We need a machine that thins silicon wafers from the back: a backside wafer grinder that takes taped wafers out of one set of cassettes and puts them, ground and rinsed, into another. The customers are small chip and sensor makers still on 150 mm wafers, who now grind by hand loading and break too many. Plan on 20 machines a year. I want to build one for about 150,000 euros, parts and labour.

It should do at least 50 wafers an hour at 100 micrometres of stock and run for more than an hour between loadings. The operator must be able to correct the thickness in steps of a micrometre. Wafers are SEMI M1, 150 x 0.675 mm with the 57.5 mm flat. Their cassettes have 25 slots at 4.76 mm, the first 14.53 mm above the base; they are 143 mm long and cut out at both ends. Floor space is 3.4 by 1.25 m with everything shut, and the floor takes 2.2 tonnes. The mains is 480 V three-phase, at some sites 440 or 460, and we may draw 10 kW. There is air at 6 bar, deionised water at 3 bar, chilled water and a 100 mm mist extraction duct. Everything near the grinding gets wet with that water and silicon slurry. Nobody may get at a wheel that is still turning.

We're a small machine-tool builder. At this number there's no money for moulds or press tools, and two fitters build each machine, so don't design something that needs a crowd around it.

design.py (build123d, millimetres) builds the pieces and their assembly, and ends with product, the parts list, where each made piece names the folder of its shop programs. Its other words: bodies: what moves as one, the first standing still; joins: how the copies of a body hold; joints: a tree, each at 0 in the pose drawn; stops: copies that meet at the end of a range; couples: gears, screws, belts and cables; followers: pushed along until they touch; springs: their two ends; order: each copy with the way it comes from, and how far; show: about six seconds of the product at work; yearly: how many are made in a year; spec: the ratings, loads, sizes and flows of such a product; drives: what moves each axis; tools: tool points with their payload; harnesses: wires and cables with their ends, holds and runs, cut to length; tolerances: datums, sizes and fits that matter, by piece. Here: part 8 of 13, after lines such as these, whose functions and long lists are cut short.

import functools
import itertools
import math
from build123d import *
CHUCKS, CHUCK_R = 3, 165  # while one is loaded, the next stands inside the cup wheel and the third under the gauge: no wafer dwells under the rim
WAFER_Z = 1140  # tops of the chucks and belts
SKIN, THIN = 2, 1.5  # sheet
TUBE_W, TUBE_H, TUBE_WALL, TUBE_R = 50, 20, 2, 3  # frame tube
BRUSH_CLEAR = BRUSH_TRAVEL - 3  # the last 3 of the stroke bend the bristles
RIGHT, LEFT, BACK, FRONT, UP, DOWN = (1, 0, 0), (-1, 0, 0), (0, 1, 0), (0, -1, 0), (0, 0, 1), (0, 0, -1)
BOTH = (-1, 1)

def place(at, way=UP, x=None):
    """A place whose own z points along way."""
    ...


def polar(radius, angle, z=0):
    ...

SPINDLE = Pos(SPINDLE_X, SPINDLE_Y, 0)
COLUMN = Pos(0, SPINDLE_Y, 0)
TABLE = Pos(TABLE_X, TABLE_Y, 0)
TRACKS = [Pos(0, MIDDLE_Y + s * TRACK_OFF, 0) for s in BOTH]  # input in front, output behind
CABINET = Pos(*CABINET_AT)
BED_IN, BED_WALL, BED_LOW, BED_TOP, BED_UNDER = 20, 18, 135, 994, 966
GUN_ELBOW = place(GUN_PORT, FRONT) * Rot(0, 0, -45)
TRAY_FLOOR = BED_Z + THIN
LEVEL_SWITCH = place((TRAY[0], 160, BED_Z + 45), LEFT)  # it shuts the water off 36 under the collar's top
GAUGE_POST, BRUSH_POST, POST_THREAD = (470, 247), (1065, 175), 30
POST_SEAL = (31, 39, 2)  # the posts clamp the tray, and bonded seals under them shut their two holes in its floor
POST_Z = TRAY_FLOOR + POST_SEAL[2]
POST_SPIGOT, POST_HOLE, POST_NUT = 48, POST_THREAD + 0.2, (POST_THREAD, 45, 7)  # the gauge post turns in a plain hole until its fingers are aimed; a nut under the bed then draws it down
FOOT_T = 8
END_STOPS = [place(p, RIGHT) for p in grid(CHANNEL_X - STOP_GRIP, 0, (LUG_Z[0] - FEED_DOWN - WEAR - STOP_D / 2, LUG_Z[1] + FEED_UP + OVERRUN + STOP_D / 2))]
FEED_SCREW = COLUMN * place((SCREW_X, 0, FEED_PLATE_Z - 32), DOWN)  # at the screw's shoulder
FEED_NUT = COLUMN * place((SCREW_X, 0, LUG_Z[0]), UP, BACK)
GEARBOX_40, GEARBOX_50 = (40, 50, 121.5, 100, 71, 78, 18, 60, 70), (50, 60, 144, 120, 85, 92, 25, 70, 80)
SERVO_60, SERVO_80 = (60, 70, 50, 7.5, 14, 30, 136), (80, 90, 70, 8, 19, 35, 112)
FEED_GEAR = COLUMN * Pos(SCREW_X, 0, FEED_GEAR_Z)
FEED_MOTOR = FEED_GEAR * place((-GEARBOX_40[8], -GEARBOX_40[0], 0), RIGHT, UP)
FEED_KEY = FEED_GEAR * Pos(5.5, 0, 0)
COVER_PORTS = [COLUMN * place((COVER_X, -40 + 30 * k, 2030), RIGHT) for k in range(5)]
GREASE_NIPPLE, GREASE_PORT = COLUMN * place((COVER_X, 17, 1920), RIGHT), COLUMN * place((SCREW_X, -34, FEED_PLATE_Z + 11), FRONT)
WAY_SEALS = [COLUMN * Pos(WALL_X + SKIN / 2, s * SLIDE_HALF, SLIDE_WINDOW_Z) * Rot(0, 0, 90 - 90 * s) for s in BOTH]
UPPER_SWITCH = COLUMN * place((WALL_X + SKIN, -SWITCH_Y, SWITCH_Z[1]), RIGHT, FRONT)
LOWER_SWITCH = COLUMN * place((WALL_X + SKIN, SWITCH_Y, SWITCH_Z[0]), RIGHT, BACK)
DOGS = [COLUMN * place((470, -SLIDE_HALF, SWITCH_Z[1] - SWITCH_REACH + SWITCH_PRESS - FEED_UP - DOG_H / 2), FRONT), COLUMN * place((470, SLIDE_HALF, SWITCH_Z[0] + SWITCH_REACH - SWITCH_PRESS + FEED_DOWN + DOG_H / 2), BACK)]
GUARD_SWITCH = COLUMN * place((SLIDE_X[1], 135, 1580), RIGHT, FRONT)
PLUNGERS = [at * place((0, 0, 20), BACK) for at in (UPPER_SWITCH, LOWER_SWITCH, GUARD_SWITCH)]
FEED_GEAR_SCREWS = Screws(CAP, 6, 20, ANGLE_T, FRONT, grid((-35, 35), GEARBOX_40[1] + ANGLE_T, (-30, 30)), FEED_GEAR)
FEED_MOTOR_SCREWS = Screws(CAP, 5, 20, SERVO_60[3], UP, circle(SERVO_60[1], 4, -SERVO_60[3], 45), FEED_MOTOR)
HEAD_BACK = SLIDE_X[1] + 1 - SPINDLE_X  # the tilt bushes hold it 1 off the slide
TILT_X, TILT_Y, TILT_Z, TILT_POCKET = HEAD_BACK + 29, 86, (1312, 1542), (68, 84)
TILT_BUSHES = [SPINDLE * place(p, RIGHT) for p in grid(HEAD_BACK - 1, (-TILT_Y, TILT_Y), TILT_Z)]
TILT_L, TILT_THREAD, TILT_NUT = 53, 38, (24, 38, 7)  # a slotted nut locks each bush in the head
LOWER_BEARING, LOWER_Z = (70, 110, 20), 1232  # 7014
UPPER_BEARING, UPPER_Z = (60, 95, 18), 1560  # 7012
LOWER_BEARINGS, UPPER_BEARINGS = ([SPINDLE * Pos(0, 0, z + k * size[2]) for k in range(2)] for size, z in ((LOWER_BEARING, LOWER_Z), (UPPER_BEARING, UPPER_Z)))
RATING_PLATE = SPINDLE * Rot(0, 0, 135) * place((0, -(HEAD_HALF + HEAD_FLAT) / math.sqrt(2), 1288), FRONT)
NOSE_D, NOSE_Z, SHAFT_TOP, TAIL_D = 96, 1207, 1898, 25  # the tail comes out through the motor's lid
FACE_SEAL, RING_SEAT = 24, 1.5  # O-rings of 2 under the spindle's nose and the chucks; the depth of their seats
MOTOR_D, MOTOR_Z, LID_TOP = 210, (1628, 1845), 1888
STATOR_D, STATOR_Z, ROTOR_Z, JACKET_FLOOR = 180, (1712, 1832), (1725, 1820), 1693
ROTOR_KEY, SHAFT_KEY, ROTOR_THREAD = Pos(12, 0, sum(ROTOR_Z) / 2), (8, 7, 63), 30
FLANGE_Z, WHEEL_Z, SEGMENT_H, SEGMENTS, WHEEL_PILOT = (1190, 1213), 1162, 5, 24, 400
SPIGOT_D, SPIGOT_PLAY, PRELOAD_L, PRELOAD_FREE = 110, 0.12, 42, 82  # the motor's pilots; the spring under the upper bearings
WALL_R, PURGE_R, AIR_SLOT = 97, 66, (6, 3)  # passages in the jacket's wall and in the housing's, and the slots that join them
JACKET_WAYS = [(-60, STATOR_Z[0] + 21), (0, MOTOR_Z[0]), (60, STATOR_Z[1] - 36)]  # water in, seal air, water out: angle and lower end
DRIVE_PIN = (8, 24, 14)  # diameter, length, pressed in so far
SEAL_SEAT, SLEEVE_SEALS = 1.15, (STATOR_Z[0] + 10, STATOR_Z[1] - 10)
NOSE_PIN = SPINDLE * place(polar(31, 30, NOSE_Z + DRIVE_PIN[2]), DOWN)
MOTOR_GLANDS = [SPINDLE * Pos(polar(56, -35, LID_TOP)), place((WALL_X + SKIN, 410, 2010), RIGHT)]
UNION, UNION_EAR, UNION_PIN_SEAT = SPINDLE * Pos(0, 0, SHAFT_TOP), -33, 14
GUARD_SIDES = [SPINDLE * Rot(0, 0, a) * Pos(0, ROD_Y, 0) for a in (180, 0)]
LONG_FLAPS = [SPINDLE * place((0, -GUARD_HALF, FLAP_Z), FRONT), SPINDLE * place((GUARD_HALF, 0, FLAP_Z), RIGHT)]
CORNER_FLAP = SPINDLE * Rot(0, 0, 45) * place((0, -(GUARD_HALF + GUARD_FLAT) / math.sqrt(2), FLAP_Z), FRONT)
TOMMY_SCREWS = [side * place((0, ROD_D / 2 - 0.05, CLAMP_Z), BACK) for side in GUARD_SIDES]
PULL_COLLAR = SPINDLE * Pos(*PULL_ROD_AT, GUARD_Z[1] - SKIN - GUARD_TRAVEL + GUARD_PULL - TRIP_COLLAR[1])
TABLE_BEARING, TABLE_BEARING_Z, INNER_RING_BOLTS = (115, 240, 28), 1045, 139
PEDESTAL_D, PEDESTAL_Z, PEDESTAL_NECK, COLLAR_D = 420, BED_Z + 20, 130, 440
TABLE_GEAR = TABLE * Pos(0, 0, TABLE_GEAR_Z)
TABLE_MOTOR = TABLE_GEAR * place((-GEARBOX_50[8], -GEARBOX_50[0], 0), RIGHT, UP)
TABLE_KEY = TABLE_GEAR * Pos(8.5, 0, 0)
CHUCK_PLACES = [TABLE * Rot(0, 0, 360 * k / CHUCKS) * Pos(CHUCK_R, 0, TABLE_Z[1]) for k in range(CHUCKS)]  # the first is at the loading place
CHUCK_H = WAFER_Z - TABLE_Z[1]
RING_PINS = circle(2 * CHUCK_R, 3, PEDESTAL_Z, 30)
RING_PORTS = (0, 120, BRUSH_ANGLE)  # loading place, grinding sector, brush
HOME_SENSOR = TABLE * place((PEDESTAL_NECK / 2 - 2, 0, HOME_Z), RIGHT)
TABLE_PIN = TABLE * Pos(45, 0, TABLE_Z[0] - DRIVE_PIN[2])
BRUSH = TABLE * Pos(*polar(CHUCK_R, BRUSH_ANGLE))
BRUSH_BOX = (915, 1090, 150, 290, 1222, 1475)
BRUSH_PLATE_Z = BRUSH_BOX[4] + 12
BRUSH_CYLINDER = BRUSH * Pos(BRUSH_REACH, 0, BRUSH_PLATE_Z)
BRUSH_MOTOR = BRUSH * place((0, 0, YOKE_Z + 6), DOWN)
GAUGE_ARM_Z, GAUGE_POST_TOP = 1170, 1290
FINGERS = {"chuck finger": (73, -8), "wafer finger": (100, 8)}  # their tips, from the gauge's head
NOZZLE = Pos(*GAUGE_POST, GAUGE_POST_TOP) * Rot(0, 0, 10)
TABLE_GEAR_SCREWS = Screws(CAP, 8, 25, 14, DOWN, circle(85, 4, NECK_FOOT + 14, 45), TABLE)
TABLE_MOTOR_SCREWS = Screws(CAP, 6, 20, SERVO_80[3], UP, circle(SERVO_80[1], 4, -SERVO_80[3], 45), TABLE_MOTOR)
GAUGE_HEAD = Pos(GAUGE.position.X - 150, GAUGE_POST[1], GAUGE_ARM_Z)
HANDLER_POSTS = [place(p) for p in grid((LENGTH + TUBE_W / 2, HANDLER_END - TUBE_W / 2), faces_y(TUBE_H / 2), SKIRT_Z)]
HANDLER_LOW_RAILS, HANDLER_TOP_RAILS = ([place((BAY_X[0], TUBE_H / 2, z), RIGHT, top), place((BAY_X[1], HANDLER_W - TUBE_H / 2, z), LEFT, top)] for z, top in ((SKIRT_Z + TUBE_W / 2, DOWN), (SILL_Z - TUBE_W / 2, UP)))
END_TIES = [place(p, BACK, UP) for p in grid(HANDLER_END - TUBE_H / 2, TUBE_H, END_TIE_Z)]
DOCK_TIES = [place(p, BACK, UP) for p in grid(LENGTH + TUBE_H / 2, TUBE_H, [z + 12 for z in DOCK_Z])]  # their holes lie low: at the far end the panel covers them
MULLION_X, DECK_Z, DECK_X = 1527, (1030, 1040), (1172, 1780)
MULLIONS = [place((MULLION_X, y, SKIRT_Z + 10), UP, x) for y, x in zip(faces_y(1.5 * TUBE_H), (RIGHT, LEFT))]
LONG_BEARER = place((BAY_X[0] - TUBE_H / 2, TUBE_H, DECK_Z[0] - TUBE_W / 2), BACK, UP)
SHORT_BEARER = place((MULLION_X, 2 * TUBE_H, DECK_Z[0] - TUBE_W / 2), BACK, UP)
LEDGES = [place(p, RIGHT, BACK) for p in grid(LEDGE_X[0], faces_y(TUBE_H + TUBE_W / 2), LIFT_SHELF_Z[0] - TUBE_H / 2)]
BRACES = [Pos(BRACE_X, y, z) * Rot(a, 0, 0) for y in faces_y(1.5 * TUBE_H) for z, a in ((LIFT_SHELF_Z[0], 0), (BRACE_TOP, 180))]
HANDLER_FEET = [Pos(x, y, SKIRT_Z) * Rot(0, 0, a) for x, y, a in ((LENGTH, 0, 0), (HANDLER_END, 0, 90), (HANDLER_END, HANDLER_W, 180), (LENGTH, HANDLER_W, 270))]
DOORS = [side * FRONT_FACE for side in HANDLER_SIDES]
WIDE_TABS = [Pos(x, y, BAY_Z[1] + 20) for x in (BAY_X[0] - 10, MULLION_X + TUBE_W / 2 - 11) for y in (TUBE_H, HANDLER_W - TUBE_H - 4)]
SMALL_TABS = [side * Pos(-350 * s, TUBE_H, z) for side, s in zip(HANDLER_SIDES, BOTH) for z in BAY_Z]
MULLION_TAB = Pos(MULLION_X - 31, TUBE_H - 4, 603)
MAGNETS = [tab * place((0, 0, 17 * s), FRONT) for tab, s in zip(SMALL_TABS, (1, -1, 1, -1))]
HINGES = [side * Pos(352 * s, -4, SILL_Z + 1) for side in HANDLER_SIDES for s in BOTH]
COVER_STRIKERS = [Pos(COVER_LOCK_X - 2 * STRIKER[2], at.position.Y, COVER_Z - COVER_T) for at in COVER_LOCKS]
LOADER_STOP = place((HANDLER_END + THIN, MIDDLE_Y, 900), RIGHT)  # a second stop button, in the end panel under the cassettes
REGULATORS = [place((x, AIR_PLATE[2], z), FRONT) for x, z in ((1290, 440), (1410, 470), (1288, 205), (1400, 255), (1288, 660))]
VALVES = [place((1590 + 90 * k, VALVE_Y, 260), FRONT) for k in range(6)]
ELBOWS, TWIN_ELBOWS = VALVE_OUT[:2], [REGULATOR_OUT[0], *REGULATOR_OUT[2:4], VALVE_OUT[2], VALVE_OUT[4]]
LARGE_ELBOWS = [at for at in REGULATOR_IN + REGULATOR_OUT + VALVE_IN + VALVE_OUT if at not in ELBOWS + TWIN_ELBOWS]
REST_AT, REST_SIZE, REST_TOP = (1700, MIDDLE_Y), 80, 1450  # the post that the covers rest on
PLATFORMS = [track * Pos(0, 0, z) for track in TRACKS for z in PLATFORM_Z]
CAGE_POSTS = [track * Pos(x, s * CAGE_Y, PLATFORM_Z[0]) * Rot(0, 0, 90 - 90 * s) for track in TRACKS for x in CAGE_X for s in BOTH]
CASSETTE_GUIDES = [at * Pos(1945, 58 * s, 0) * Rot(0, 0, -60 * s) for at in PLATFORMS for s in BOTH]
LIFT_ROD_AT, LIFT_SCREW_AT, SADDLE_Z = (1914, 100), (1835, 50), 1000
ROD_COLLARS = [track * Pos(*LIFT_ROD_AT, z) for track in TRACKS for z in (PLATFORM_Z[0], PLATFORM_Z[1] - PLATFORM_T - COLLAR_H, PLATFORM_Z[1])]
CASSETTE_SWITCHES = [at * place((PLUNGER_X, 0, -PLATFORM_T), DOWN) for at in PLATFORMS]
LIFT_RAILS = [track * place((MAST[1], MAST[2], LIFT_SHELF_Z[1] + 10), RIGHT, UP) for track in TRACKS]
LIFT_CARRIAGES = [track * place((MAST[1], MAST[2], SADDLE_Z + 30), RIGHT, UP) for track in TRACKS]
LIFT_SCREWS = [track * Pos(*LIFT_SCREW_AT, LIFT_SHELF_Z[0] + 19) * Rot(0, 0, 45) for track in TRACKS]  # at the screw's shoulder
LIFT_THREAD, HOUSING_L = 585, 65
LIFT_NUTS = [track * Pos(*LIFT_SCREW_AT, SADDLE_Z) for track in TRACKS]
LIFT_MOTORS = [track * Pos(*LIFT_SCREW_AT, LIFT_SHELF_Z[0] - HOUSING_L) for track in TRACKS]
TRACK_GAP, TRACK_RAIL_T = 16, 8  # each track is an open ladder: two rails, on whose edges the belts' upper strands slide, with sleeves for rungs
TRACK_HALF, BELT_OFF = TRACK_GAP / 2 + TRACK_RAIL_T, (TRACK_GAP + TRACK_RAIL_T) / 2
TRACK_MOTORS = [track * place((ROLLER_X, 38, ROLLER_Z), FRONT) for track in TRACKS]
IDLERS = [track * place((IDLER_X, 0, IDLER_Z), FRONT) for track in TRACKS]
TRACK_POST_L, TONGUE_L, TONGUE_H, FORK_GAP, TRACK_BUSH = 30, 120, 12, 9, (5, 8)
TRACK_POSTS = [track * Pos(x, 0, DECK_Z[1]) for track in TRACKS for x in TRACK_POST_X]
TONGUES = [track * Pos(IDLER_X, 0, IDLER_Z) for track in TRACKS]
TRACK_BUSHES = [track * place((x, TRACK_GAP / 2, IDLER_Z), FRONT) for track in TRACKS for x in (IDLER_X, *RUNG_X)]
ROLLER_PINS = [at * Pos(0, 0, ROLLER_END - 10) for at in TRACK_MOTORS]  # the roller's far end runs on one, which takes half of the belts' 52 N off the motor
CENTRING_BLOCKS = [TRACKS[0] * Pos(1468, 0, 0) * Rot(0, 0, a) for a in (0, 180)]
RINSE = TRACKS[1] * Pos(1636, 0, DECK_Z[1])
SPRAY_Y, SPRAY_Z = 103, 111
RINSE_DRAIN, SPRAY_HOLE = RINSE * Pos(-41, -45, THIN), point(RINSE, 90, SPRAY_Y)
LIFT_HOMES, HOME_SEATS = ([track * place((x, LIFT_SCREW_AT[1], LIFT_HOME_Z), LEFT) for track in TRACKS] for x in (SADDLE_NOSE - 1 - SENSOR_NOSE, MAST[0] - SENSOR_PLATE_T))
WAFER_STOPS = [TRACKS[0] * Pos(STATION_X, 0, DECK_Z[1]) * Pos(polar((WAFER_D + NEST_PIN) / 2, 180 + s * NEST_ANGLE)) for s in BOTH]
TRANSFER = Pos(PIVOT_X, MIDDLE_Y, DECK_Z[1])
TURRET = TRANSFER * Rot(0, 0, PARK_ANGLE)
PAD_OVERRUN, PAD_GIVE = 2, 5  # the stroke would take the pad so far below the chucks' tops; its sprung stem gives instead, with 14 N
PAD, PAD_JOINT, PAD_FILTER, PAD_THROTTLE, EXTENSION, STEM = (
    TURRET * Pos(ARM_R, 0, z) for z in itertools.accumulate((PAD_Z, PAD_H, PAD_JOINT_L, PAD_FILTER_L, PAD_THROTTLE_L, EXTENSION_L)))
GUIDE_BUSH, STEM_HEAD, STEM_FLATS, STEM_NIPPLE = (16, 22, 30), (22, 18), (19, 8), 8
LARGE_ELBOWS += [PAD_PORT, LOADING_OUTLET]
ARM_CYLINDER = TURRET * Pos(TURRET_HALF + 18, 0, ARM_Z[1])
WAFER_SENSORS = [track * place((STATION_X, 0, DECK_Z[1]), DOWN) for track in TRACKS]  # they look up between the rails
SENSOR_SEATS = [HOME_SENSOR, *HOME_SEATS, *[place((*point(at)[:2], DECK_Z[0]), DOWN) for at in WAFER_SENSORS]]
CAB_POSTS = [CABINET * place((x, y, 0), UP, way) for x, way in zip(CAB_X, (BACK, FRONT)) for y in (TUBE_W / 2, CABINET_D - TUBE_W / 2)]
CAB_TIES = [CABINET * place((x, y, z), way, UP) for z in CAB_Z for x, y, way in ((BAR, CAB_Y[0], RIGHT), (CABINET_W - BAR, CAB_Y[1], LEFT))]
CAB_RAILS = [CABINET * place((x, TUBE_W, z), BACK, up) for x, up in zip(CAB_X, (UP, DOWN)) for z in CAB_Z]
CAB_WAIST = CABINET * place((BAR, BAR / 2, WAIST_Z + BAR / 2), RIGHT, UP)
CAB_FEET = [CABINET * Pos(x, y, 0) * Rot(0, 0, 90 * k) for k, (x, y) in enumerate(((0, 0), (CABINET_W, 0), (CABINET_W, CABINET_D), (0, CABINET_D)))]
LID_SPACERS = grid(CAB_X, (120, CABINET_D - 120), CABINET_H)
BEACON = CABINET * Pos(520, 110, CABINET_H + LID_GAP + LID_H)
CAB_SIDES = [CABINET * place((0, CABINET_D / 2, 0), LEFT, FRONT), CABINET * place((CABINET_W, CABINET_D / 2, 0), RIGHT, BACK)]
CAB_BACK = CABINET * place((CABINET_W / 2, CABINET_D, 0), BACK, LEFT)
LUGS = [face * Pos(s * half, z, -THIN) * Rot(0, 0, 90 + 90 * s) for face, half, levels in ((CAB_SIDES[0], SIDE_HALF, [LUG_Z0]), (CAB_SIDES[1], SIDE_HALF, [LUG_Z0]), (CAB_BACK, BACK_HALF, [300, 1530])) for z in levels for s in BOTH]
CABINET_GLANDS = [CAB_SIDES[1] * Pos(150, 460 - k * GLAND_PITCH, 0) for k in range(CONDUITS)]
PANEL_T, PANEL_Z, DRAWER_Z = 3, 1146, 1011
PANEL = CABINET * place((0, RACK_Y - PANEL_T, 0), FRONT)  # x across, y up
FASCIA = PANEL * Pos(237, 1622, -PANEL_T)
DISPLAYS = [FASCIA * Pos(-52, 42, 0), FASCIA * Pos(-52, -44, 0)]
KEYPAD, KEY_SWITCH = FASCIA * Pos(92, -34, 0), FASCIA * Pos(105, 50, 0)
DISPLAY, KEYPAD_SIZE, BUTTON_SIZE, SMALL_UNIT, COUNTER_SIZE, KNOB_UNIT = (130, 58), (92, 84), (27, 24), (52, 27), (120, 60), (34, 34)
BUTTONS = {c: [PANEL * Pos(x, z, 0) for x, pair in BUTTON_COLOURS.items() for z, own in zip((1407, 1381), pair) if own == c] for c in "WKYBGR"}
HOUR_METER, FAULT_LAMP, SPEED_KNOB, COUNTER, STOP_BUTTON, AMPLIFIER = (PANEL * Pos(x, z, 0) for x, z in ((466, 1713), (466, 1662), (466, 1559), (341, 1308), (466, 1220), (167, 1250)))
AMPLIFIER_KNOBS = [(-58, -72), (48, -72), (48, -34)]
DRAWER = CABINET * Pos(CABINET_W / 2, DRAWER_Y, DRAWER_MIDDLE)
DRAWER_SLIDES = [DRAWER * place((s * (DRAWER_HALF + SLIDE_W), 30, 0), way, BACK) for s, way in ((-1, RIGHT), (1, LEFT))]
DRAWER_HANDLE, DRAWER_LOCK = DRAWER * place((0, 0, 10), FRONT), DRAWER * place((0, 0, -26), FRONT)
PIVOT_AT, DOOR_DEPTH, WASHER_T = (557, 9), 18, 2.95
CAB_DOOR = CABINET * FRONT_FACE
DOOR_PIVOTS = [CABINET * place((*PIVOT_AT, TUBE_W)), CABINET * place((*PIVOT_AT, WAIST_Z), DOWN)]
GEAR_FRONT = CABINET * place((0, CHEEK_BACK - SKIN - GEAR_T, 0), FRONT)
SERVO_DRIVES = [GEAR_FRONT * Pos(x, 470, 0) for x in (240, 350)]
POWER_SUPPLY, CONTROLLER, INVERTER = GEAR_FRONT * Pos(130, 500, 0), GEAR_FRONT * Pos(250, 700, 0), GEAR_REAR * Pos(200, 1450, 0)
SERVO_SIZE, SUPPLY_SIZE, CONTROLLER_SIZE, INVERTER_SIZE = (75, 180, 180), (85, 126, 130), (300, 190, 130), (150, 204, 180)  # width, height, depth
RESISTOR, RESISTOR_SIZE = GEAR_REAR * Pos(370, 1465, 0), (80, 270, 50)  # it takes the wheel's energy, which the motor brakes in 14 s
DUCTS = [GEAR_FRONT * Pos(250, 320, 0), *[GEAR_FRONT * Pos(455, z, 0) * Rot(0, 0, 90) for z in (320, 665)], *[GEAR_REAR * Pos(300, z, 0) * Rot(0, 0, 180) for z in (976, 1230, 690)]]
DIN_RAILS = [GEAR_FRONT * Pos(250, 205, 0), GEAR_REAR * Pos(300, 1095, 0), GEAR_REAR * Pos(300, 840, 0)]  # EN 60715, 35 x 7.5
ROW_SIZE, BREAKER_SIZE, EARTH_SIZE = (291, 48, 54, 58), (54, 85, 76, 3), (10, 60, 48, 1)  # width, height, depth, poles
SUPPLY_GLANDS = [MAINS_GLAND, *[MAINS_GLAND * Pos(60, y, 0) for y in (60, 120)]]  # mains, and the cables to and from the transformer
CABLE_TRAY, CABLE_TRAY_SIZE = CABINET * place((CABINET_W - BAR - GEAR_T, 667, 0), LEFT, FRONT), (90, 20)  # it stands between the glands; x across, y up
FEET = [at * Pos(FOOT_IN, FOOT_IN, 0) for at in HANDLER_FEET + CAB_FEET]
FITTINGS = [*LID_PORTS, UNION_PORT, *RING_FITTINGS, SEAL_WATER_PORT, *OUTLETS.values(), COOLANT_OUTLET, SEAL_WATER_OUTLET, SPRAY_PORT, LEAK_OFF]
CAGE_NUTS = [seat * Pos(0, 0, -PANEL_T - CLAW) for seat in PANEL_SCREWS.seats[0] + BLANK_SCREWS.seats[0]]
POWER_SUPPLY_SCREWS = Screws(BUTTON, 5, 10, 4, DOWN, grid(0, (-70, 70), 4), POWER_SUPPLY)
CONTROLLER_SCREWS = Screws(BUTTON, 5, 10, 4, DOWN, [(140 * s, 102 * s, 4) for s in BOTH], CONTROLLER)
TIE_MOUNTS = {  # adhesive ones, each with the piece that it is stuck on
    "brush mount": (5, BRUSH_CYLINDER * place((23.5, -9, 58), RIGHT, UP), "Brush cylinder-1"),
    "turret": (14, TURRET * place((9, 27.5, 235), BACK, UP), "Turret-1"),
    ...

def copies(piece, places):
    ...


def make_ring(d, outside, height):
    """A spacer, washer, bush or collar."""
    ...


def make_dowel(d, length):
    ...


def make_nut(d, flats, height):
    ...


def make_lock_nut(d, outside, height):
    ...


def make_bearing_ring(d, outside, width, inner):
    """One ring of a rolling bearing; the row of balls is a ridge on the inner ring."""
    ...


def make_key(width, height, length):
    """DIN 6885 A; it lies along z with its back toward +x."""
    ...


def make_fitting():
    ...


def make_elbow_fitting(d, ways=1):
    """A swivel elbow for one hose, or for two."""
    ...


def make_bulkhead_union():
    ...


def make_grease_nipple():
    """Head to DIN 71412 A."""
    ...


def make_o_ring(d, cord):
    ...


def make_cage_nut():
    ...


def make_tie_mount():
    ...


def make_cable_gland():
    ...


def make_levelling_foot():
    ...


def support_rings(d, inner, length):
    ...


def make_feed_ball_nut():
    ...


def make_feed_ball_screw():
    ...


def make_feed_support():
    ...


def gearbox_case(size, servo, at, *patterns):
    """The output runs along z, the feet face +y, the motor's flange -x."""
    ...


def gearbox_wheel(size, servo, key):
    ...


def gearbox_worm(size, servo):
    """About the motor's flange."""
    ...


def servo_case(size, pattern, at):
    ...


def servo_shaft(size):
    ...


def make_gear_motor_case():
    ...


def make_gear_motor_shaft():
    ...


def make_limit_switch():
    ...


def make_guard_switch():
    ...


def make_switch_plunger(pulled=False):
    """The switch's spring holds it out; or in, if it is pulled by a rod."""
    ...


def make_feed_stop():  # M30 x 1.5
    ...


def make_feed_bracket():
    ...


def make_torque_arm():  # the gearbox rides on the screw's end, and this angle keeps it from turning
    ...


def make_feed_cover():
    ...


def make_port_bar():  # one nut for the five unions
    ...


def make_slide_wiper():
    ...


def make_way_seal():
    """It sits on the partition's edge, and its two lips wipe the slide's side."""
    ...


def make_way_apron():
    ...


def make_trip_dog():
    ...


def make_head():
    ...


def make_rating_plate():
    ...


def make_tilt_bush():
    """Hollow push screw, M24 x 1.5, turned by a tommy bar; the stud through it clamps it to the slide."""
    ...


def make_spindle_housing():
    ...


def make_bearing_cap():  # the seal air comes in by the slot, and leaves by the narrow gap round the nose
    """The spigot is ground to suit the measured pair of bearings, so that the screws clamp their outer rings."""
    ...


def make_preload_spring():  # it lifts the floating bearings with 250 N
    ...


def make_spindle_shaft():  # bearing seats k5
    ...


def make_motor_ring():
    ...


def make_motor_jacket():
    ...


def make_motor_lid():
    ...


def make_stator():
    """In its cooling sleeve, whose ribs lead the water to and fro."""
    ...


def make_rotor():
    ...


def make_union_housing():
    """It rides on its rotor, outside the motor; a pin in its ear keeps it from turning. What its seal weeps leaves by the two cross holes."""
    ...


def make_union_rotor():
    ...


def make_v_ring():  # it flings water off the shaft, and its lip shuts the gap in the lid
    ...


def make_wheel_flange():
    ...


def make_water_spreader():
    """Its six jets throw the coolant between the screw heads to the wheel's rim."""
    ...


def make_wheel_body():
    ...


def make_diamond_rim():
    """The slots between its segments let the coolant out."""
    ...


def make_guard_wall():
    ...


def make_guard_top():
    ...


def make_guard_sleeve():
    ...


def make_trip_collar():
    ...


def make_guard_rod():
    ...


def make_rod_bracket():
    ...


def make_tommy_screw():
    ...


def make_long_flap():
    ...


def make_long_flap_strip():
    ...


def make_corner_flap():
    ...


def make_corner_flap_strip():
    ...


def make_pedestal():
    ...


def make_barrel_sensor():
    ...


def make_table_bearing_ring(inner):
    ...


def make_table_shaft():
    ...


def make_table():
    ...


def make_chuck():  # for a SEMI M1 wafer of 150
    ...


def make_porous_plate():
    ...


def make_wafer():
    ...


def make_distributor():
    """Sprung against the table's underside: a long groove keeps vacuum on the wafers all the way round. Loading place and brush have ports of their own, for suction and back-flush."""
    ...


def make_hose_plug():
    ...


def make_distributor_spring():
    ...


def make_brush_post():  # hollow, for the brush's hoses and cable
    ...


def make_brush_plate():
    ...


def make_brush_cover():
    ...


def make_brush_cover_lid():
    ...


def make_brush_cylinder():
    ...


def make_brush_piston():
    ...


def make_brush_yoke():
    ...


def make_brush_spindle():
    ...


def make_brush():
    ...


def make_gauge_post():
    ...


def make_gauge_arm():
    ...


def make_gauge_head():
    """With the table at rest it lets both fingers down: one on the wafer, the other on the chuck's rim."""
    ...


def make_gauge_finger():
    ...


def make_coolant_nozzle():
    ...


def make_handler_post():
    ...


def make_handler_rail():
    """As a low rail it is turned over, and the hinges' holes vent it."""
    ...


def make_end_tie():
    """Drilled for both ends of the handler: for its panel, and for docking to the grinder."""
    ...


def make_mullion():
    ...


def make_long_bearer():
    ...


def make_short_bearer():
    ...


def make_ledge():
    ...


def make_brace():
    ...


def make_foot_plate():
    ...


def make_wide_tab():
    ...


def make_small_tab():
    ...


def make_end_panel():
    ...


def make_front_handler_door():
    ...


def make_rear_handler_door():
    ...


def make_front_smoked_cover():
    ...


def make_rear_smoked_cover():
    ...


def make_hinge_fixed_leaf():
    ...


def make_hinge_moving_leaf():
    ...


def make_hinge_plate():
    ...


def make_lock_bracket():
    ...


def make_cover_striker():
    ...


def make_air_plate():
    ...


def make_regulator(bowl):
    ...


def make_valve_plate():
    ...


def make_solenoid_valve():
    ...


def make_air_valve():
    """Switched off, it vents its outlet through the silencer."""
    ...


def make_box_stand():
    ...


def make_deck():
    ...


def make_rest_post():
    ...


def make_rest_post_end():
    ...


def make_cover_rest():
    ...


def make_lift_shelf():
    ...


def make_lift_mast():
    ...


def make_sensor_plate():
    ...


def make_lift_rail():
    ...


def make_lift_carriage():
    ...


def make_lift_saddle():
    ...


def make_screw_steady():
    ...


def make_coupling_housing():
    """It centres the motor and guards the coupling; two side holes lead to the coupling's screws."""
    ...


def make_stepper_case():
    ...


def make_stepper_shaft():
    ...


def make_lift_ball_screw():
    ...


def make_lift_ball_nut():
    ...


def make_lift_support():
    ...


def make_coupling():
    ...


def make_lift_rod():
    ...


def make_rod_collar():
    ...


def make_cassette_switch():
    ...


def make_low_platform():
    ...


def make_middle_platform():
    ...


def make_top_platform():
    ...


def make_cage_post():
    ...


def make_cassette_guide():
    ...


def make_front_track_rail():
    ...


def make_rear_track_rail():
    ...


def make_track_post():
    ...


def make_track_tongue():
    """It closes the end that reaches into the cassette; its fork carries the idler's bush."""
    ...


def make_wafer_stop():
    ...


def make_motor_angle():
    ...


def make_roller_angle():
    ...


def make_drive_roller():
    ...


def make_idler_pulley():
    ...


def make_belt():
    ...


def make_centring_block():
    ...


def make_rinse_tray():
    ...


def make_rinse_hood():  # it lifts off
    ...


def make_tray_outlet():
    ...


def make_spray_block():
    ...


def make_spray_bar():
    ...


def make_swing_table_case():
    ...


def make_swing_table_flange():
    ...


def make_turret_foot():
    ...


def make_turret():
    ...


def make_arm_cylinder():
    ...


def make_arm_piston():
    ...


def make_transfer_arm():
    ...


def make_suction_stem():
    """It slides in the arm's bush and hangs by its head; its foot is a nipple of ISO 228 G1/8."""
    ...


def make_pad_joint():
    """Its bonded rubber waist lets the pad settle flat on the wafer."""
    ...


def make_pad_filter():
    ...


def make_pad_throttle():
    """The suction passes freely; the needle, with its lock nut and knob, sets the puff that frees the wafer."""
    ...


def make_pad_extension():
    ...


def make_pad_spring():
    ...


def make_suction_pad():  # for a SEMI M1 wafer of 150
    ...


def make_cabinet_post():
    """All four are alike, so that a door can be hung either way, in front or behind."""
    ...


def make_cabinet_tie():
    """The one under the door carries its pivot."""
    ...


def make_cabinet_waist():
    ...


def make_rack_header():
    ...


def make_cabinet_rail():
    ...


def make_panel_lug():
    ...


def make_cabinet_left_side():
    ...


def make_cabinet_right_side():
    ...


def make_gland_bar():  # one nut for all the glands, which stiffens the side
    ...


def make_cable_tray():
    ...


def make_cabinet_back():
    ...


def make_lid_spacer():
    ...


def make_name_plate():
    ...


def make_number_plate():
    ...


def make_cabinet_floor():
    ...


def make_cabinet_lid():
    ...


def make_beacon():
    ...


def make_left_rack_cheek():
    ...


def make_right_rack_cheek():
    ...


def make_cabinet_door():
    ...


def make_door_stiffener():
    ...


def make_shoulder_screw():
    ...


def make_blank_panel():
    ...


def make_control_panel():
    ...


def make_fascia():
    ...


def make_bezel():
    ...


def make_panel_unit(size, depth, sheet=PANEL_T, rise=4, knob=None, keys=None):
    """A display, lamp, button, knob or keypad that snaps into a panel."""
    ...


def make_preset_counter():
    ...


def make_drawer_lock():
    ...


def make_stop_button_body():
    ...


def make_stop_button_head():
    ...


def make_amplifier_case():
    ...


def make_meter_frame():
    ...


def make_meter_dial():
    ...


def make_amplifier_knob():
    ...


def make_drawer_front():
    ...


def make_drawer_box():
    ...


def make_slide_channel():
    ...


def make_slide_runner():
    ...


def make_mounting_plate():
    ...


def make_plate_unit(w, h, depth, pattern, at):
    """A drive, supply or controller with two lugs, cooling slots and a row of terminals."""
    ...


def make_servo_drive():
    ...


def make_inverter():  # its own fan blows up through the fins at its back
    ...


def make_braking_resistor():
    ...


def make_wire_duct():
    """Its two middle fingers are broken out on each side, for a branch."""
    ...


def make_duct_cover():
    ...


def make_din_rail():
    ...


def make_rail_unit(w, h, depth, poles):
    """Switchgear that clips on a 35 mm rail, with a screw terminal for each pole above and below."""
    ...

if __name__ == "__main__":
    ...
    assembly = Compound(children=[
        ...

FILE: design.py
        FEED_NUT * make_feed_ball_nut(),  # Feed ball nut-1
        FEED_SCREW * make_feed_ball_screw(),  # Feed ball screw-1
        FEED_SCREW * make_feed_support(),  # Feed support-1
        FEED_SCREW * support_rings(20, 30, 56),  # Feed support rings-1
        FEED_SCREW * place((0, 0, -56), DOWN) * make_lock_nut(20, 32, 10),  # Lock nut M20-1
        COLUMN * make_feed_bracket(),  # Feed bracket-1
        COLUMN * make_torque_arm(),  # Torque arm-1
        FEED_KEY * make_key(6, 6, 50),  # Feed key-1
        FEED_GEAR * gearbox_case(GEARBOX_40, SERVO_60, FEED_GEAR, FEED_GEAR_SCREWS, FEED_MOTOR_SCREWS),  # Feed gearbox case-1
        FEED_GEAR * gearbox_wheel(GEARBOX_40, SERVO_60, 6),  # Feed gearbox output-1
        FEED_MOTOR * gearbox_worm(GEARBOX_40, SERVO_60),  # Feed gearbox input-1
        FEED_MOTOR * servo_case(SERVO_60, FEED_MOTOR_SCREWS, FEED_MOTOR),  # Feed motor case-1
        FEED_MOTOR * servo_shaft(SERVO_60),  # Feed motor shaft-1
        COLUMN * make_feed_cover(),  # Feed cover-1
        *copies(make_bulkhead_union(), COVER_PORTS),  # Bulkhead union
        COVER_PORTS[2] * make_port_bar(),  # Port bar-1
        COLUMN * make_slide_wiper(),  # Slide wiper-1
        *copies(make_way_seal(), WAY_SEALS),  # Way seal
        GREASE_NIPPLE * make_grease_nipple(),  # Grease nipple-1
        COLUMN * make_way_apron(),  # Way apron-1
        *copies(make_trip_dog(), DOGS),  # Trip dog
        *copies(make_limit_switch(), [UPPER_SWITCH, LOWER_SWITCH]),  # Limit switch
        *copies(make_switch_plunger(), PLUNGERS[:2]),  # Limit plunger
        *copies(make_feed_stop(), [COLUMN * at for at in END_STOPS]),  # Feed stop
        *copies(make_fitting(), FITTINGS),  # Push-in fitting
        *copies(make_cable_gland(), MOTOR_GLANDS + SUPPLY_GLANDS),  # Cable gland
        *copies(make_nut(20, 26, 5), [MOTOR_GLANDS[1] * Pos(0, 0, -SKIN - 5), RINSE_DRAIN * Pos(0, 0, -THIN - 5)]),  # Cable gland nut

        SPINDLE * make_head(),  # Head-1
        RATING_PLATE * make_rating_plate(),  # Rating plate-1
        *copies(make_tilt_bush(), TILT_BUSHES),  # Tilt bush
        *copies(make_lock_nut(*TILT_NUT), [at * Pos(0, 0, TILT_X - HEAD_BACK + 1) for at in TILT_BUSHES]),  # Lock nut M24
        *copies(make_nut(12, 18, 10.8), [at * Pos(0, 0, TILT_L) for at in TILT_BUSHES] + [at * Pos(0, 0, -FOOT_T - 10.8) for at in FEET]),  # Nut M12
        SPINDLE * make_spindle_housing(),  # Spindle housing-1
        SPINDLE * make_bearing_cap(),  # Bearing cap-1
        SPINDLE * make_spindle_shaft(),  # Spindle shaft-1
        SPINDLE * Pos(0, 0, UPPER_Z - PRELOAD_L) * make_preload_spring(),  # Preload spring-1
        *copies(make_dowel(*DRIVE_PIN[:2]), [NOSE_PIN, TABLE_PIN, *ROLLER_PINS]),  # Drive pin
        *copies(make_bearing_ring(*LOWER_BEARING, False), LOWER_BEARINGS),  # Lower bearing outer ring
        *copies(make_bearing_ring(*LOWER_BEARING, True), LOWER_BEARINGS),  # Lower bearing inner ring
        *copies(make_bearing_ring(*UPPER_BEARING, False), UPPER_BEARINGS),  # Upper bearing outer ring
        *copies(make_bearing_ring(*UPPER_BEARING, True), UPPER_BEARINGS),  # Upper bearing inner ring
        LOWER_BEARINGS[1] * Pos(0, 0, LOWER_BEARING[2]) * make_lock_nut(70, 92, 18),  # Lock nut M70-1
        UPPER_BEARINGS[1] * Pos(0, 0, UPPER_BEARING[2]) * make_lock_nut(60, 80, 16),  # Lock nut M60-1
        SPINDLE * make_motor_ring(),  # Motor ring-1
        SPINDLE * make_motor_jacket(),  # Motor jacket-1
        SPINDLE * make_motor_lid(),  # Motor lid-1
        SPINDLE * make_stator(),  # Spindle stator-1
        *copies(make_o_ring(175, 3), [SPINDLE * Pos(0, 0, z) for z in SLEEVE_SEALS]),  # Sleeve seal
        *copies(make_o_ring(6, 1.5), [SPINDLE * Pos(polar(WALL_R, a, MOTOR_Z[1] - SEAL_SEAT / 2)) for a, _ in JACKET_WAYS]),  # Port seal
        SPINDLE * make_rotor(),  # Spindle rotor-1
        UNION * make_union_housing(),  # Union housing-1
        UNION * make_union_rotor(),  # Union rotor-1
        SPINDLE * Pos(0, 0, LID_TOP) * make_v_ring(),  # V-ring-1
        SPINDLE * make_wheel_flange(),  # Wheel flange-1
        SPINDLE * Pos(0, 0, FLANGE_Z[0] - 3) * make_water_spreader(),  # Water spreader-1
        SPINDLE * make_wheel_body(),  # Wheel body-1
        SPINDLE * Pos(0, 0, WHEEL_Z) * make_diamond_rim(),  # Diamond rim-1
        SPINDLE * make_guard_wall(),  # Guard wall-1
        SPINDLE * make_guard_top(),  # Guard top-1
        *copies(make_guard_sleeve(), GUARD_SIDES),  # Guard sleeve
        GUARD_SWITCH * make_guard_switch(),  # Guard switch-1
        PLUNGERS[2] * make_switch_plunger(pulled=True),  # Guard switch stem-1
        PULL_COLLAR * make_trip_collar(),  # Trip collar-1
        *copies(make_guard_rod(), GUARD_SIDES),  # Guard rod
        *copies(make_rod_bracket(), GUARD_SIDES),  # Rod bracket
        *copies(make_tommy_screw(), TOMMY_SCREWS),  # Tommy screw
        *copies(make_long_flap(), LONG_FLAPS),  # Long flap
        *copies(make_long_flap_strip(), LONG_FLAPS),  # Long flap strip
        CORNER_FLAP * make_corner_flap(),  # Corner flap-1
        CORNER_FLAP * make_corner_flap_strip(),  # Corner flap strip-1

        TABLE * make_pedestal(),  # Pedestal-1
        *copies(make_barrel_sensor(), [HOME_SENSOR, *LIFT_HOMES]),  # Home sensor
        *copies(make_sensor_plate(), TRACKS),  # Sensor plate
        *copies(make_barrel_sensor(), WAFER_SENSORS),  # Wafer sensor
        *copies(make_nut(12, 17, 4), SENSOR_SEATS + [at * place((0, 0, -SKIN), DOWN) for at in (GUN_ELBOW, GREASE_NIPPLE)] + [LEVEL_SWITCH * place((0, 0, -THIN), DOWN)]),  # Panel nut
        TABLE * Pos(0, 0, TABLE_BEARING_Z) * make_table_bearing_ring(False),  # Table bearing outer ring-1
        TABLE * Pos(0, 0, TABLE_BEARING_Z) * make_table_bearing_ring(True),  # Table bearing inner ring-1
        TABLE * make_table_shaft(),  # Table shaft-1
        *copies(make_key(*SHAFT_KEY), [TABLE_KEY, SPINDLE * ROTOR_KEY]),  # Shaft key
        TABLE_GEAR * gearbox_case(GEARBOX_50, SERVO_80, TABLE_GEAR, TABLE_GEAR_SCREWS, TABLE_MOTOR_SCREWS),  # Table gearbox case-1
        TABLE_GEAR * gearbox_wheel(GEARBOX_50, SERVO_80, 8),  # Table gearbox output-1
        TABLE_MOTOR * gearbox_worm(GEARBOX_50, SERVO_80),  # Table gearbox input-1
        TABLE_MOTOR * servo_case(SERVO_80, TABLE_MOTOR_SCREWS, TABLE_MOTOR),  # Table motor case-1
        TABLE_MOTOR * servo_shaft(SERVO_80),  # Table motor shaft-1
        TABLE * make_table(),  # Table-1
        *copies(make_chuck(), CHUCK_PLACES),  # Chuck
        *copies(make_porous_plate(), CHUCK_PLACES),  # Porous plate
        *copies(make_o_ring(FACE_SEAL, 2), [at * Pos(0, 0, RING_SEAT / 2) for at in CHUCK_PLACES] + [SPINDLE * Pos(0, 0, NOSE_Z - RING_SEAT / 2)]),  # Face seal
        CHUCK_PLACES[0] * Pos(0, 0, CHUCK_H) * make_wafer(),  # Wafer-1
        TABLE * make_distributor(),  # Distributor-1
        *copies(make_hose_plug(), [TABLE * Pos(polar(CHUCK_R, a, PEDESTAL_Z)) for a in RING_PORTS]),  # Hose plug
        *copies(make_distributor_spring(), [TABLE * Pos(p) for p in RING_PINS]),  # Distributor spring
        *copies(make_dowel(10, 70), [TABLE * Pos(x, y, z - 15) for x, y, z in RING_PINS]),  # Distributor pin
        Pos(*BRUSH_POST, POST_Z) * make_brush_post(),  # Brush post-1
        make_brush_plate(),  # Brush plate-1
        *copies(make_lock_nut(*POST_NUT), [Pos(*BRUSH_POST, BRUSH_PLATE_Z), SPINDLE * Pos(0, 0, ROTOR_Z[1]), place((*GAUGE_POST, BED_UNDER), DOWN)]),  # Lock nut M30
        make_brush_cover(),  # Brush cover-1
        make_brush_cover_lid(),  # Brush cover lid-1

        *copies(make_ring(GUIDE_BUSH[0], GUIDE_BUSH[1] + 0.03, GUIDE_BUSH[2]), [BRUSH * Pos(0, 0, BRUSH_BOX[4]), STEM * Pos(0, 0, PAD_GIVE)]),  # Guide bush
        BRUSH_CYLINDER * make_brush_cylinder(),  # Brush cylinder-1
        BRUSH_CYLINDER * make_brush_piston(),  # Brush piston-1
        BRUSH * make_brush_yoke(),  # Brush yoke-1
        *copies(make_gear_motor_case(), [*TRACK_MOTORS, BRUSH_MOTOR]),  # Gear motor case
        *copies(make_gear_motor_shaft(), [*TRACK_MOTORS, BRUSH_MOTOR]),  # Gear motor shaft
        BRUSH * make_brush_spindle(),  # Brush spindle-1
        BRUSH * Pos(0, 0, WAFER_Z + BRUSH_CLEAR) * make_brush(),  # Brush-1
        Pos(*GAUGE_POST, POST_Z) * make_gauge_post(),  # Gauge post-1
        place((*GAUGE_POST, GAUGE_ARM_Z), RIGHT) * make_gauge_arm(),  # Gauge arm-1
        GAUGE_HEAD * make_gauge_head(),  # Gauge head-1
        *copies(make_gauge_finger(), [GAUGE_HEAD * Pos(*tip, 0) for tip in FINGERS.values()]),  # Gauge finger
        *copies(make_ring(*POST_SEAL), [Pos(*p, TRAY_FLOOR) for p in (GAUGE_POST, BRUSH_POST)]),  # Post washer
        NOZZLE * make_coolant_nozzle(),  # Coolant nozzle-1

        *copies(make_handler_post(), HANDLER_POSTS),  # Handler post
        *copies(make_handler_rail(), HANDLER_LOW_RAILS + HANDLER_TOP_RAILS),  # Handler rail
        *copies(make_end_tie(), END_TIES + DOCK_TIES),  # End tie
        *copies(make_mullion(), MULLIONS),  # Mullion
        LONG_BEARER * make_long_bearer(),  # Long bearer-1
        SHORT_BEARER * make_short_bearer(),  # Short bearer-1
        *copies(make_ledge(), LEDGES),  # Ledge
        *copies(make_brace(), BRACES),  # Brace
        *copies(make_foot_plate(), HANDLER_FEET + CAB_FEET),  # Foot plate
        *copies(make_levelling_foot(), [Pos(at.position.X, at.position.Y, 0) for at in FEET]),  # Levelling foot
        *copies(make_wide_tab(), WIDE_TABS),  # Wide tab
        *copies(make_small_tab(), [*SMALL_TABS, MULLION_TAB]),  # Small tab
        *copies(make_ring(0, 20, TUBE_H - THIN), MAGNETS),  # Door magnet
        make_end_panel(),  # End panel-1
        DOORS[0] * make_front_handler_door(),  # Front handler door-1
        DOORS[1] * make_rear_handler_door(),  # Rear handler door-1
        make_front_smoked_cover(),  # Front smoked cover-1
        make_rear_smoked_cover(),  # Rear smoked cover-1
        *copies(make_hinge_fixed_leaf(), HINGES),  # Hinge fixed leaf
        *copies(make_hinge_moving_leaf(), HINGES),  # Hinge moving leaf
        *copies(make_hinge_plate(), HINGES),  # Hinge plate
        make_lock_bracket(),  # Lock bracket-1
        *copies(make_cover_striker(), COVER_STRIKERS),  # Cover striker
        make_air_plate(),  # Air plate-1
        *copies(make_regulator(100), REGULATORS[:2]),  # Filter regulator
        *copies(make_regulator(40), REGULATORS[2:]),  # Pressure regulator
        make_valve_plate(),  # Valve plate-1
        *copies(make_air_valve(), VALVES[:2]),  # Air valve
        *copies(make_solenoid_valve(), VALVES[2:]),  # Solenoid valve
        *copies(make_elbow_fitting(4), ELBOWS),  # Elbow fitting
        *copies(make_elbow_fitting(8), LARGE_ELBOWS),  # Large elbow
        *copies(make_elbow_fitting(8, 2), TWIN_ELBOWS),  # Twin elbow
        *copies(make_tie_mount(), [at for _, at, _ in TIE_MOUNTS.values()]),  # Tie mount
        make_box_stand(),  # Box stand-1
        make_deck(),  # Deck-1
        Pos(*REST_AT, DECK_Z[1] + FOOT_T) * make_rest_post(),  # Rest post-1
        *copies(make_rest_post_end(), [Pos(*REST_AT, z) for z in (DECK_Z[1], REST_TOP - FOOT_T)]),  # Rest post end
        Pos(*REST_AT, REST_TOP) * make_cover_rest(),  # Cover rest-1

        make_lift_shelf(),  # Lift shelf-1
        *copies(make_lift_mast(), TRACKS),  # Lift mast
        *copies(make_lift_rail(), LIFT_RAILS),  # Lift rail
        *copies(make_lift_carriage(), LIFT_CARRIAGES),  # Lift carriage
        *copies(make_lift_saddle(), TRACKS),  # Lift saddle
        *copies(make_lift_ball_screw(), LIFT_SCREWS),  # Lift ball screw
        *copies(make_lift_ball_nut(), LIFT_NUTS),  # Lift ball nut
        *copies(make_lift_support(), LIFT_SCREWS),  # Lift support
        *copies(support_rings(12, 19, 31), LIFT_SCREWS),  # Lift support rings
        *copies(make_lock_nut(12, 22, 8), [at * place((0, 0, -31), DOWN) for at in LIFT_SCREWS]),  # Lock nut M12
        *copies(make_screw_steady(), TRACKS),  # Screw steady
        *copies(make_ring(15.7, 26, 8), [at * Pos(0, 0, LIFT_THREAD) for at in LIFT_SCREWS]),  # Steady bearing outer ring
        *copies(make_ring(10, 15.1, 8), [at * Pos(0, 0, LIFT_THREAD) for at in LIFT_SCREWS]),  # Steady bearing inner ring
        *copies(make_coupling(), LIFT_MOTORS),  # Coupling
        *copies(make_coupling_housing(), LIFT_MOTORS),  # Coupling housing
        *copies(make_stepper_case(), LIFT_MOTORS),  # Lift motor case
        *copies(make_stepper_shaft(), LIFT_MOTORS),  # Lift motor shaft
        *copies(make_lift_rod(), [track * Pos(*LIFT_ROD_AT, 0) for track in TRACKS]),  # Lift rod
        *copies(make_rod_collar(), ROD_COLLARS),  # Rod collar
        *copies(make_low_platform(), PLATFORMS[0::3]),  # Low platform
        *copies(make_middle_platform(), PLATFORMS[1::3]),  # Middle platform
        *copies(make_top_platform(), PLATFORMS[2::3]),  # Top platform
        *copies(make_cage_post(), CAGE_POSTS),  # Cage post
        *copies(make_cassette_guide(), CASSETTE_GUIDES),  # Cassette guide
        *copies(make_cassette_switch(), CASSETTE_SWITCHES),  # Cassette switch
        *copies(make_front_track_rail(), TRACKS),  # Front track rail
        *copies(make_rear_track_rail(), TRACKS),  # Rear track rail
        *copies(make_track_post(), TRACK_POSTS),  # Track post
        *copies(make_track_tongue(), TONGUES),  # Track tongue
        *copies(make_wafer_stop(), WAFER_STOPS),  # Wafer stop
        *copies(make_motor_angle(), TRACKS),  # Motor angle
        *copies(make_roller_angle(), TRACKS),  # Roller angle
        *copies(make_drive_roller(), TRACK_MOTORS),  # Drive roller
        *copies(make_idler_pulley(), [at * Rot(a, 0, 0) for at in IDLERS for a in (0, 180)]),  # Idler pulley
        *copies(make_ring(TRACK_BUSH[0] + 0.04, TRACK_BUSH[1] + 0.03, TRACK_GAP), TRACK_BUSHES),  # Track bush
        *copies(make_dowel(TRACK_BUSH[0], 2 * TRACK_HALF), [at * Pos(0, 0, -TRACK_HALF) for at in IDLERS]),  # Idler axle
        *copies(make_belt(), [track * Pos(0, s * BELT_OFF, 0) for track in TRACKS for s in BOTH]),  # Belt
        *copies(make_centring_block(), CENTRING_BLOCKS),  # Centring block
        RINSE * make_rinse_tray(),  # Rinse tray-1
        RINSE * make_rinse_hood(),  # Rinse hood-1
        RINSE_DRAIN * make_tray_outlet(),  # Tray outlet-1
        RINSE * make_spray_block(),  # Spray block-1
        RINSE * place((0, SPRAY_Y - 5, SPRAY_Z), FRONT) * make_spray_bar(),  # Spray bar-1

        TRANSFER * make_swing_table_case(),  # Swing table case-1
        TURRET * make_swing_table_flange(),  # Swing table flange-1
        TURRET * make_turret_foot(),  # Turret foot-1
        TURRET * make_turret(),  # Turret-1
        ARM_CYLINDER * make_arm_cylinder(),  # Arm cylinder-1
        ARM_CYLINDER * make_arm_piston(),  # Arm piston-1
        TURRET * make_transfer_arm(),  # Transfer arm-1
        STEM * make_suction_stem(),  # Suction stem-1
        STEM * make_pad_spring(),  # Pad spring-1
        EXTENSION * make_pad_extension(),  # Pad extension-1
        PAD_THROTTLE * make_pad_throttle(),  # Pad throttle-1
        PAD_FILTER * make_pad_filter(),  # Pad filter-1
        PAD_JOINT * make_pad_joint(),  # Pad joint-1
        PAD * make_suction_pad(),  # Suction pad-1

        *copies(make_cabinet_post(), CAB_POSTS),  # Cabinet post
        *copies(make_cabinet_tie(), CAB_TIES[1:] + CAB_TIES[:1]),  # Cabinet tie
        CAB_WAIST * make_cabinet_waist(),  # Cabinet waist-1
        CABINET * make_rack_header(),  # Rack header-1
        *copies(make_cabinet_rail(), CAB_RAILS),  # Cabinet rail
        *copies(make_panel_lug(), LUGS),  # Panel lug
        CAB_SIDES[0] * make_cabinet_left_side(),  # Cabinet left side-1
        CAB_SIDES[1] * make_cabinet_right_side(),  # Cabinet right side-1
        CABINET_GLANDS[0] * make_gland_bar(),  # Gland bar-1
        CABLE_TRAY * make_cable_tray(),  # Cable tray-1
        CAB_BACK * make_cabinet_back(),  # Cabinet back-1
        CAB_SIDES[0] * Pos(40, 1745, 0) * make_name_plate(),  # Name plate-1
        CAB_SIDES[0] * Pos(245, 1735, 0) * make_number_plate(),  # Number plate-1
        CABINET * make_cabinet_floor(),  # Cabinet floor-1
        CABINET * make_cabinet_lid(),  # Cabinet lid-1
        *copies(make_lid_spacer(), [CABINET * Pos(p) for p in LID_SPACERS]),  # Lid spacer
        BEACON * make_beacon(),  # Beacon-1
        CABINET * make_left_rack_cheek(),  # Left rack cheek-1
        CABINET * make_right_rack_cheek(),  # Right rack cheek-1
        *copies(make_cage_nut(), CAGE_NUTS),  # Cage nut
        CAB_DOOR * make_cabinet_door(),  # Cabinet door-1
        CAB_DOOR * make_door_stiffener(),  # Door stiffener-1
        *copies(make_shoulder_screw(), DOOR_PIVOTS),  # Shoulder screw
        *copies(make_ring(6.2, 12, WASHER_T), DOOR_PIVOTS),  # Nylon washer
        PANEL * make_blank_panel(),  # Blank panel-1
        PANEL * make_control_panel(),  # Control panel-1
        FASCIA * make_fascia(),  # Fascia-1
        FASCIA * make_bezel(),  # Bezel-1
        DISPLAYS[0] * make_panel_unit(DISPLAY, 40, SKIN, 2, keys=(5, 2)),  # Status display-1
        DISPLAYS[1] * make_panel_unit(DISPLAY, 40, SKIN),  # Thickness display-1
        KEYPAD * make_panel_unit(KEYPAD_SIZE, 20, SKIN, keys=(4, 4)),  # Keypad-1
        KEY_SWITCH * make_panel_unit(KNOB_UNIT, 40, SKIN, knob=(24, 8)),  # Key switch-1
        *copies(make_panel_unit(BUTTON_SIZE, 45, rise=7, keys=(1, 1)), BUTTONS["W"]),  # White button
        *copies(make_panel_unit(BUTTON_SIZE, 45, rise=7, keys=(1, 1)), BUTTONS["K"]),  # Black button
        *copies(make_panel_unit(BUTTON_SIZE, 45, rise=7, keys=(1, 1)), BUTTONS["Y"]),  # Yellow button
        *copies(make_panel_unit(BUTTON_SIZE, 45, rise=7, keys=(1, 1)), BUTTONS["B"]),  # Blue button
        *copies(make_panel_unit(BUTTON_SIZE, 45, rise=7, keys=(1, 1)), BUTTONS["G"]),  # Green button
        *copies(make_panel_unit(BUTTON_SIZE, 45, rise=7, keys=(1, 1)), BUTTONS["R"]),  # Red button
        HOUR_METER * make_panel_unit(SMALL_UNIT, 50),  # Hour meter-1
        FAULT_LAMP * make_panel_unit(SMALL_UNIT, 45, rise=8),  # Fault lamp-1
        SPEED_KNOB * make_panel_unit(KNOB_UNIT, 30, rise=2, knob=(32, 24)),  # Speed knob-1
        COUNTER * make_preset_counter(),  # Preset counter-1
        *copies(make_stop_button_body(), [STOP_BUTTON, LOADER_STOP]),  # Stop button body
        *copies(make_stop_button_head(), [STOP_BUTTON, LOADER_STOP]),  # Stop button head
        *copies(make_nut(22, 28, 6), [STOP_BUTTON * Pos(0, 0, -PANEL_T - 6), LOADER_STOP * Pos(0, 0, -THIN - 6)]),  # Stop button nut
        AMPLIFIER * make_amplifier_case(),  # Amplifier case-1
        AMPLIFIER * make_meter_frame(),  # Meter frame-1
        AMPLIFIER * make_meter_dial(),  # Meter dial-1
        *copies(make_amplifier_knob(), [AMPLIFIER * Pos(*p, 0) for p in AMPLIFIER_KNOBS]),  # Amplifier knob
        DRAWER * make_drawer_front(),  # Drawer front-1
        DRAWER * make_drawer_box(),  # Drawer box-1
        DRAWER_LOCK * make_drawer_lock(),  # Drawer lock-1
        *copies(make_slide_channel(), DRAWER_SLIDES),  # Slide channel
        *copies(make_slide_runner(), DRAWER_SLIDES),  # Slide runner
        GEAR_FRONT * make_mounting_plate(),  # Mounting plate-1
        *copies(make_servo_drive(), SERVO_DRIVES),  # Servo drive
        POWER_SUPPLY * make_plate_unit(*SUPPLY_SIZE, POWER_SUPPLY_SCREWS, POWER_SUPPLY),  # Power supply-1
        CONTROLLER * make_plate_unit(*CONTROLLER_SIZE, CONTROLLER_SCREWS, CONTROLLER),  # Controller-1
        INVERTER * make_inverter(),  # Inverter-1
        RESISTOR * make_braking_resistor(),  # Braking resistor-1
        *copies(make_wire_duct(), DUCTS),  # Wire duct
        *copies(make_duct_cover(), DUCTS),  # Duct cover
        *copies(make_din_rail(), DIN_RAILS),  # DIN rail
        DIN_RAILS[0] * make_rail_unit(*ROW_SIZE),  # Terminal row-1
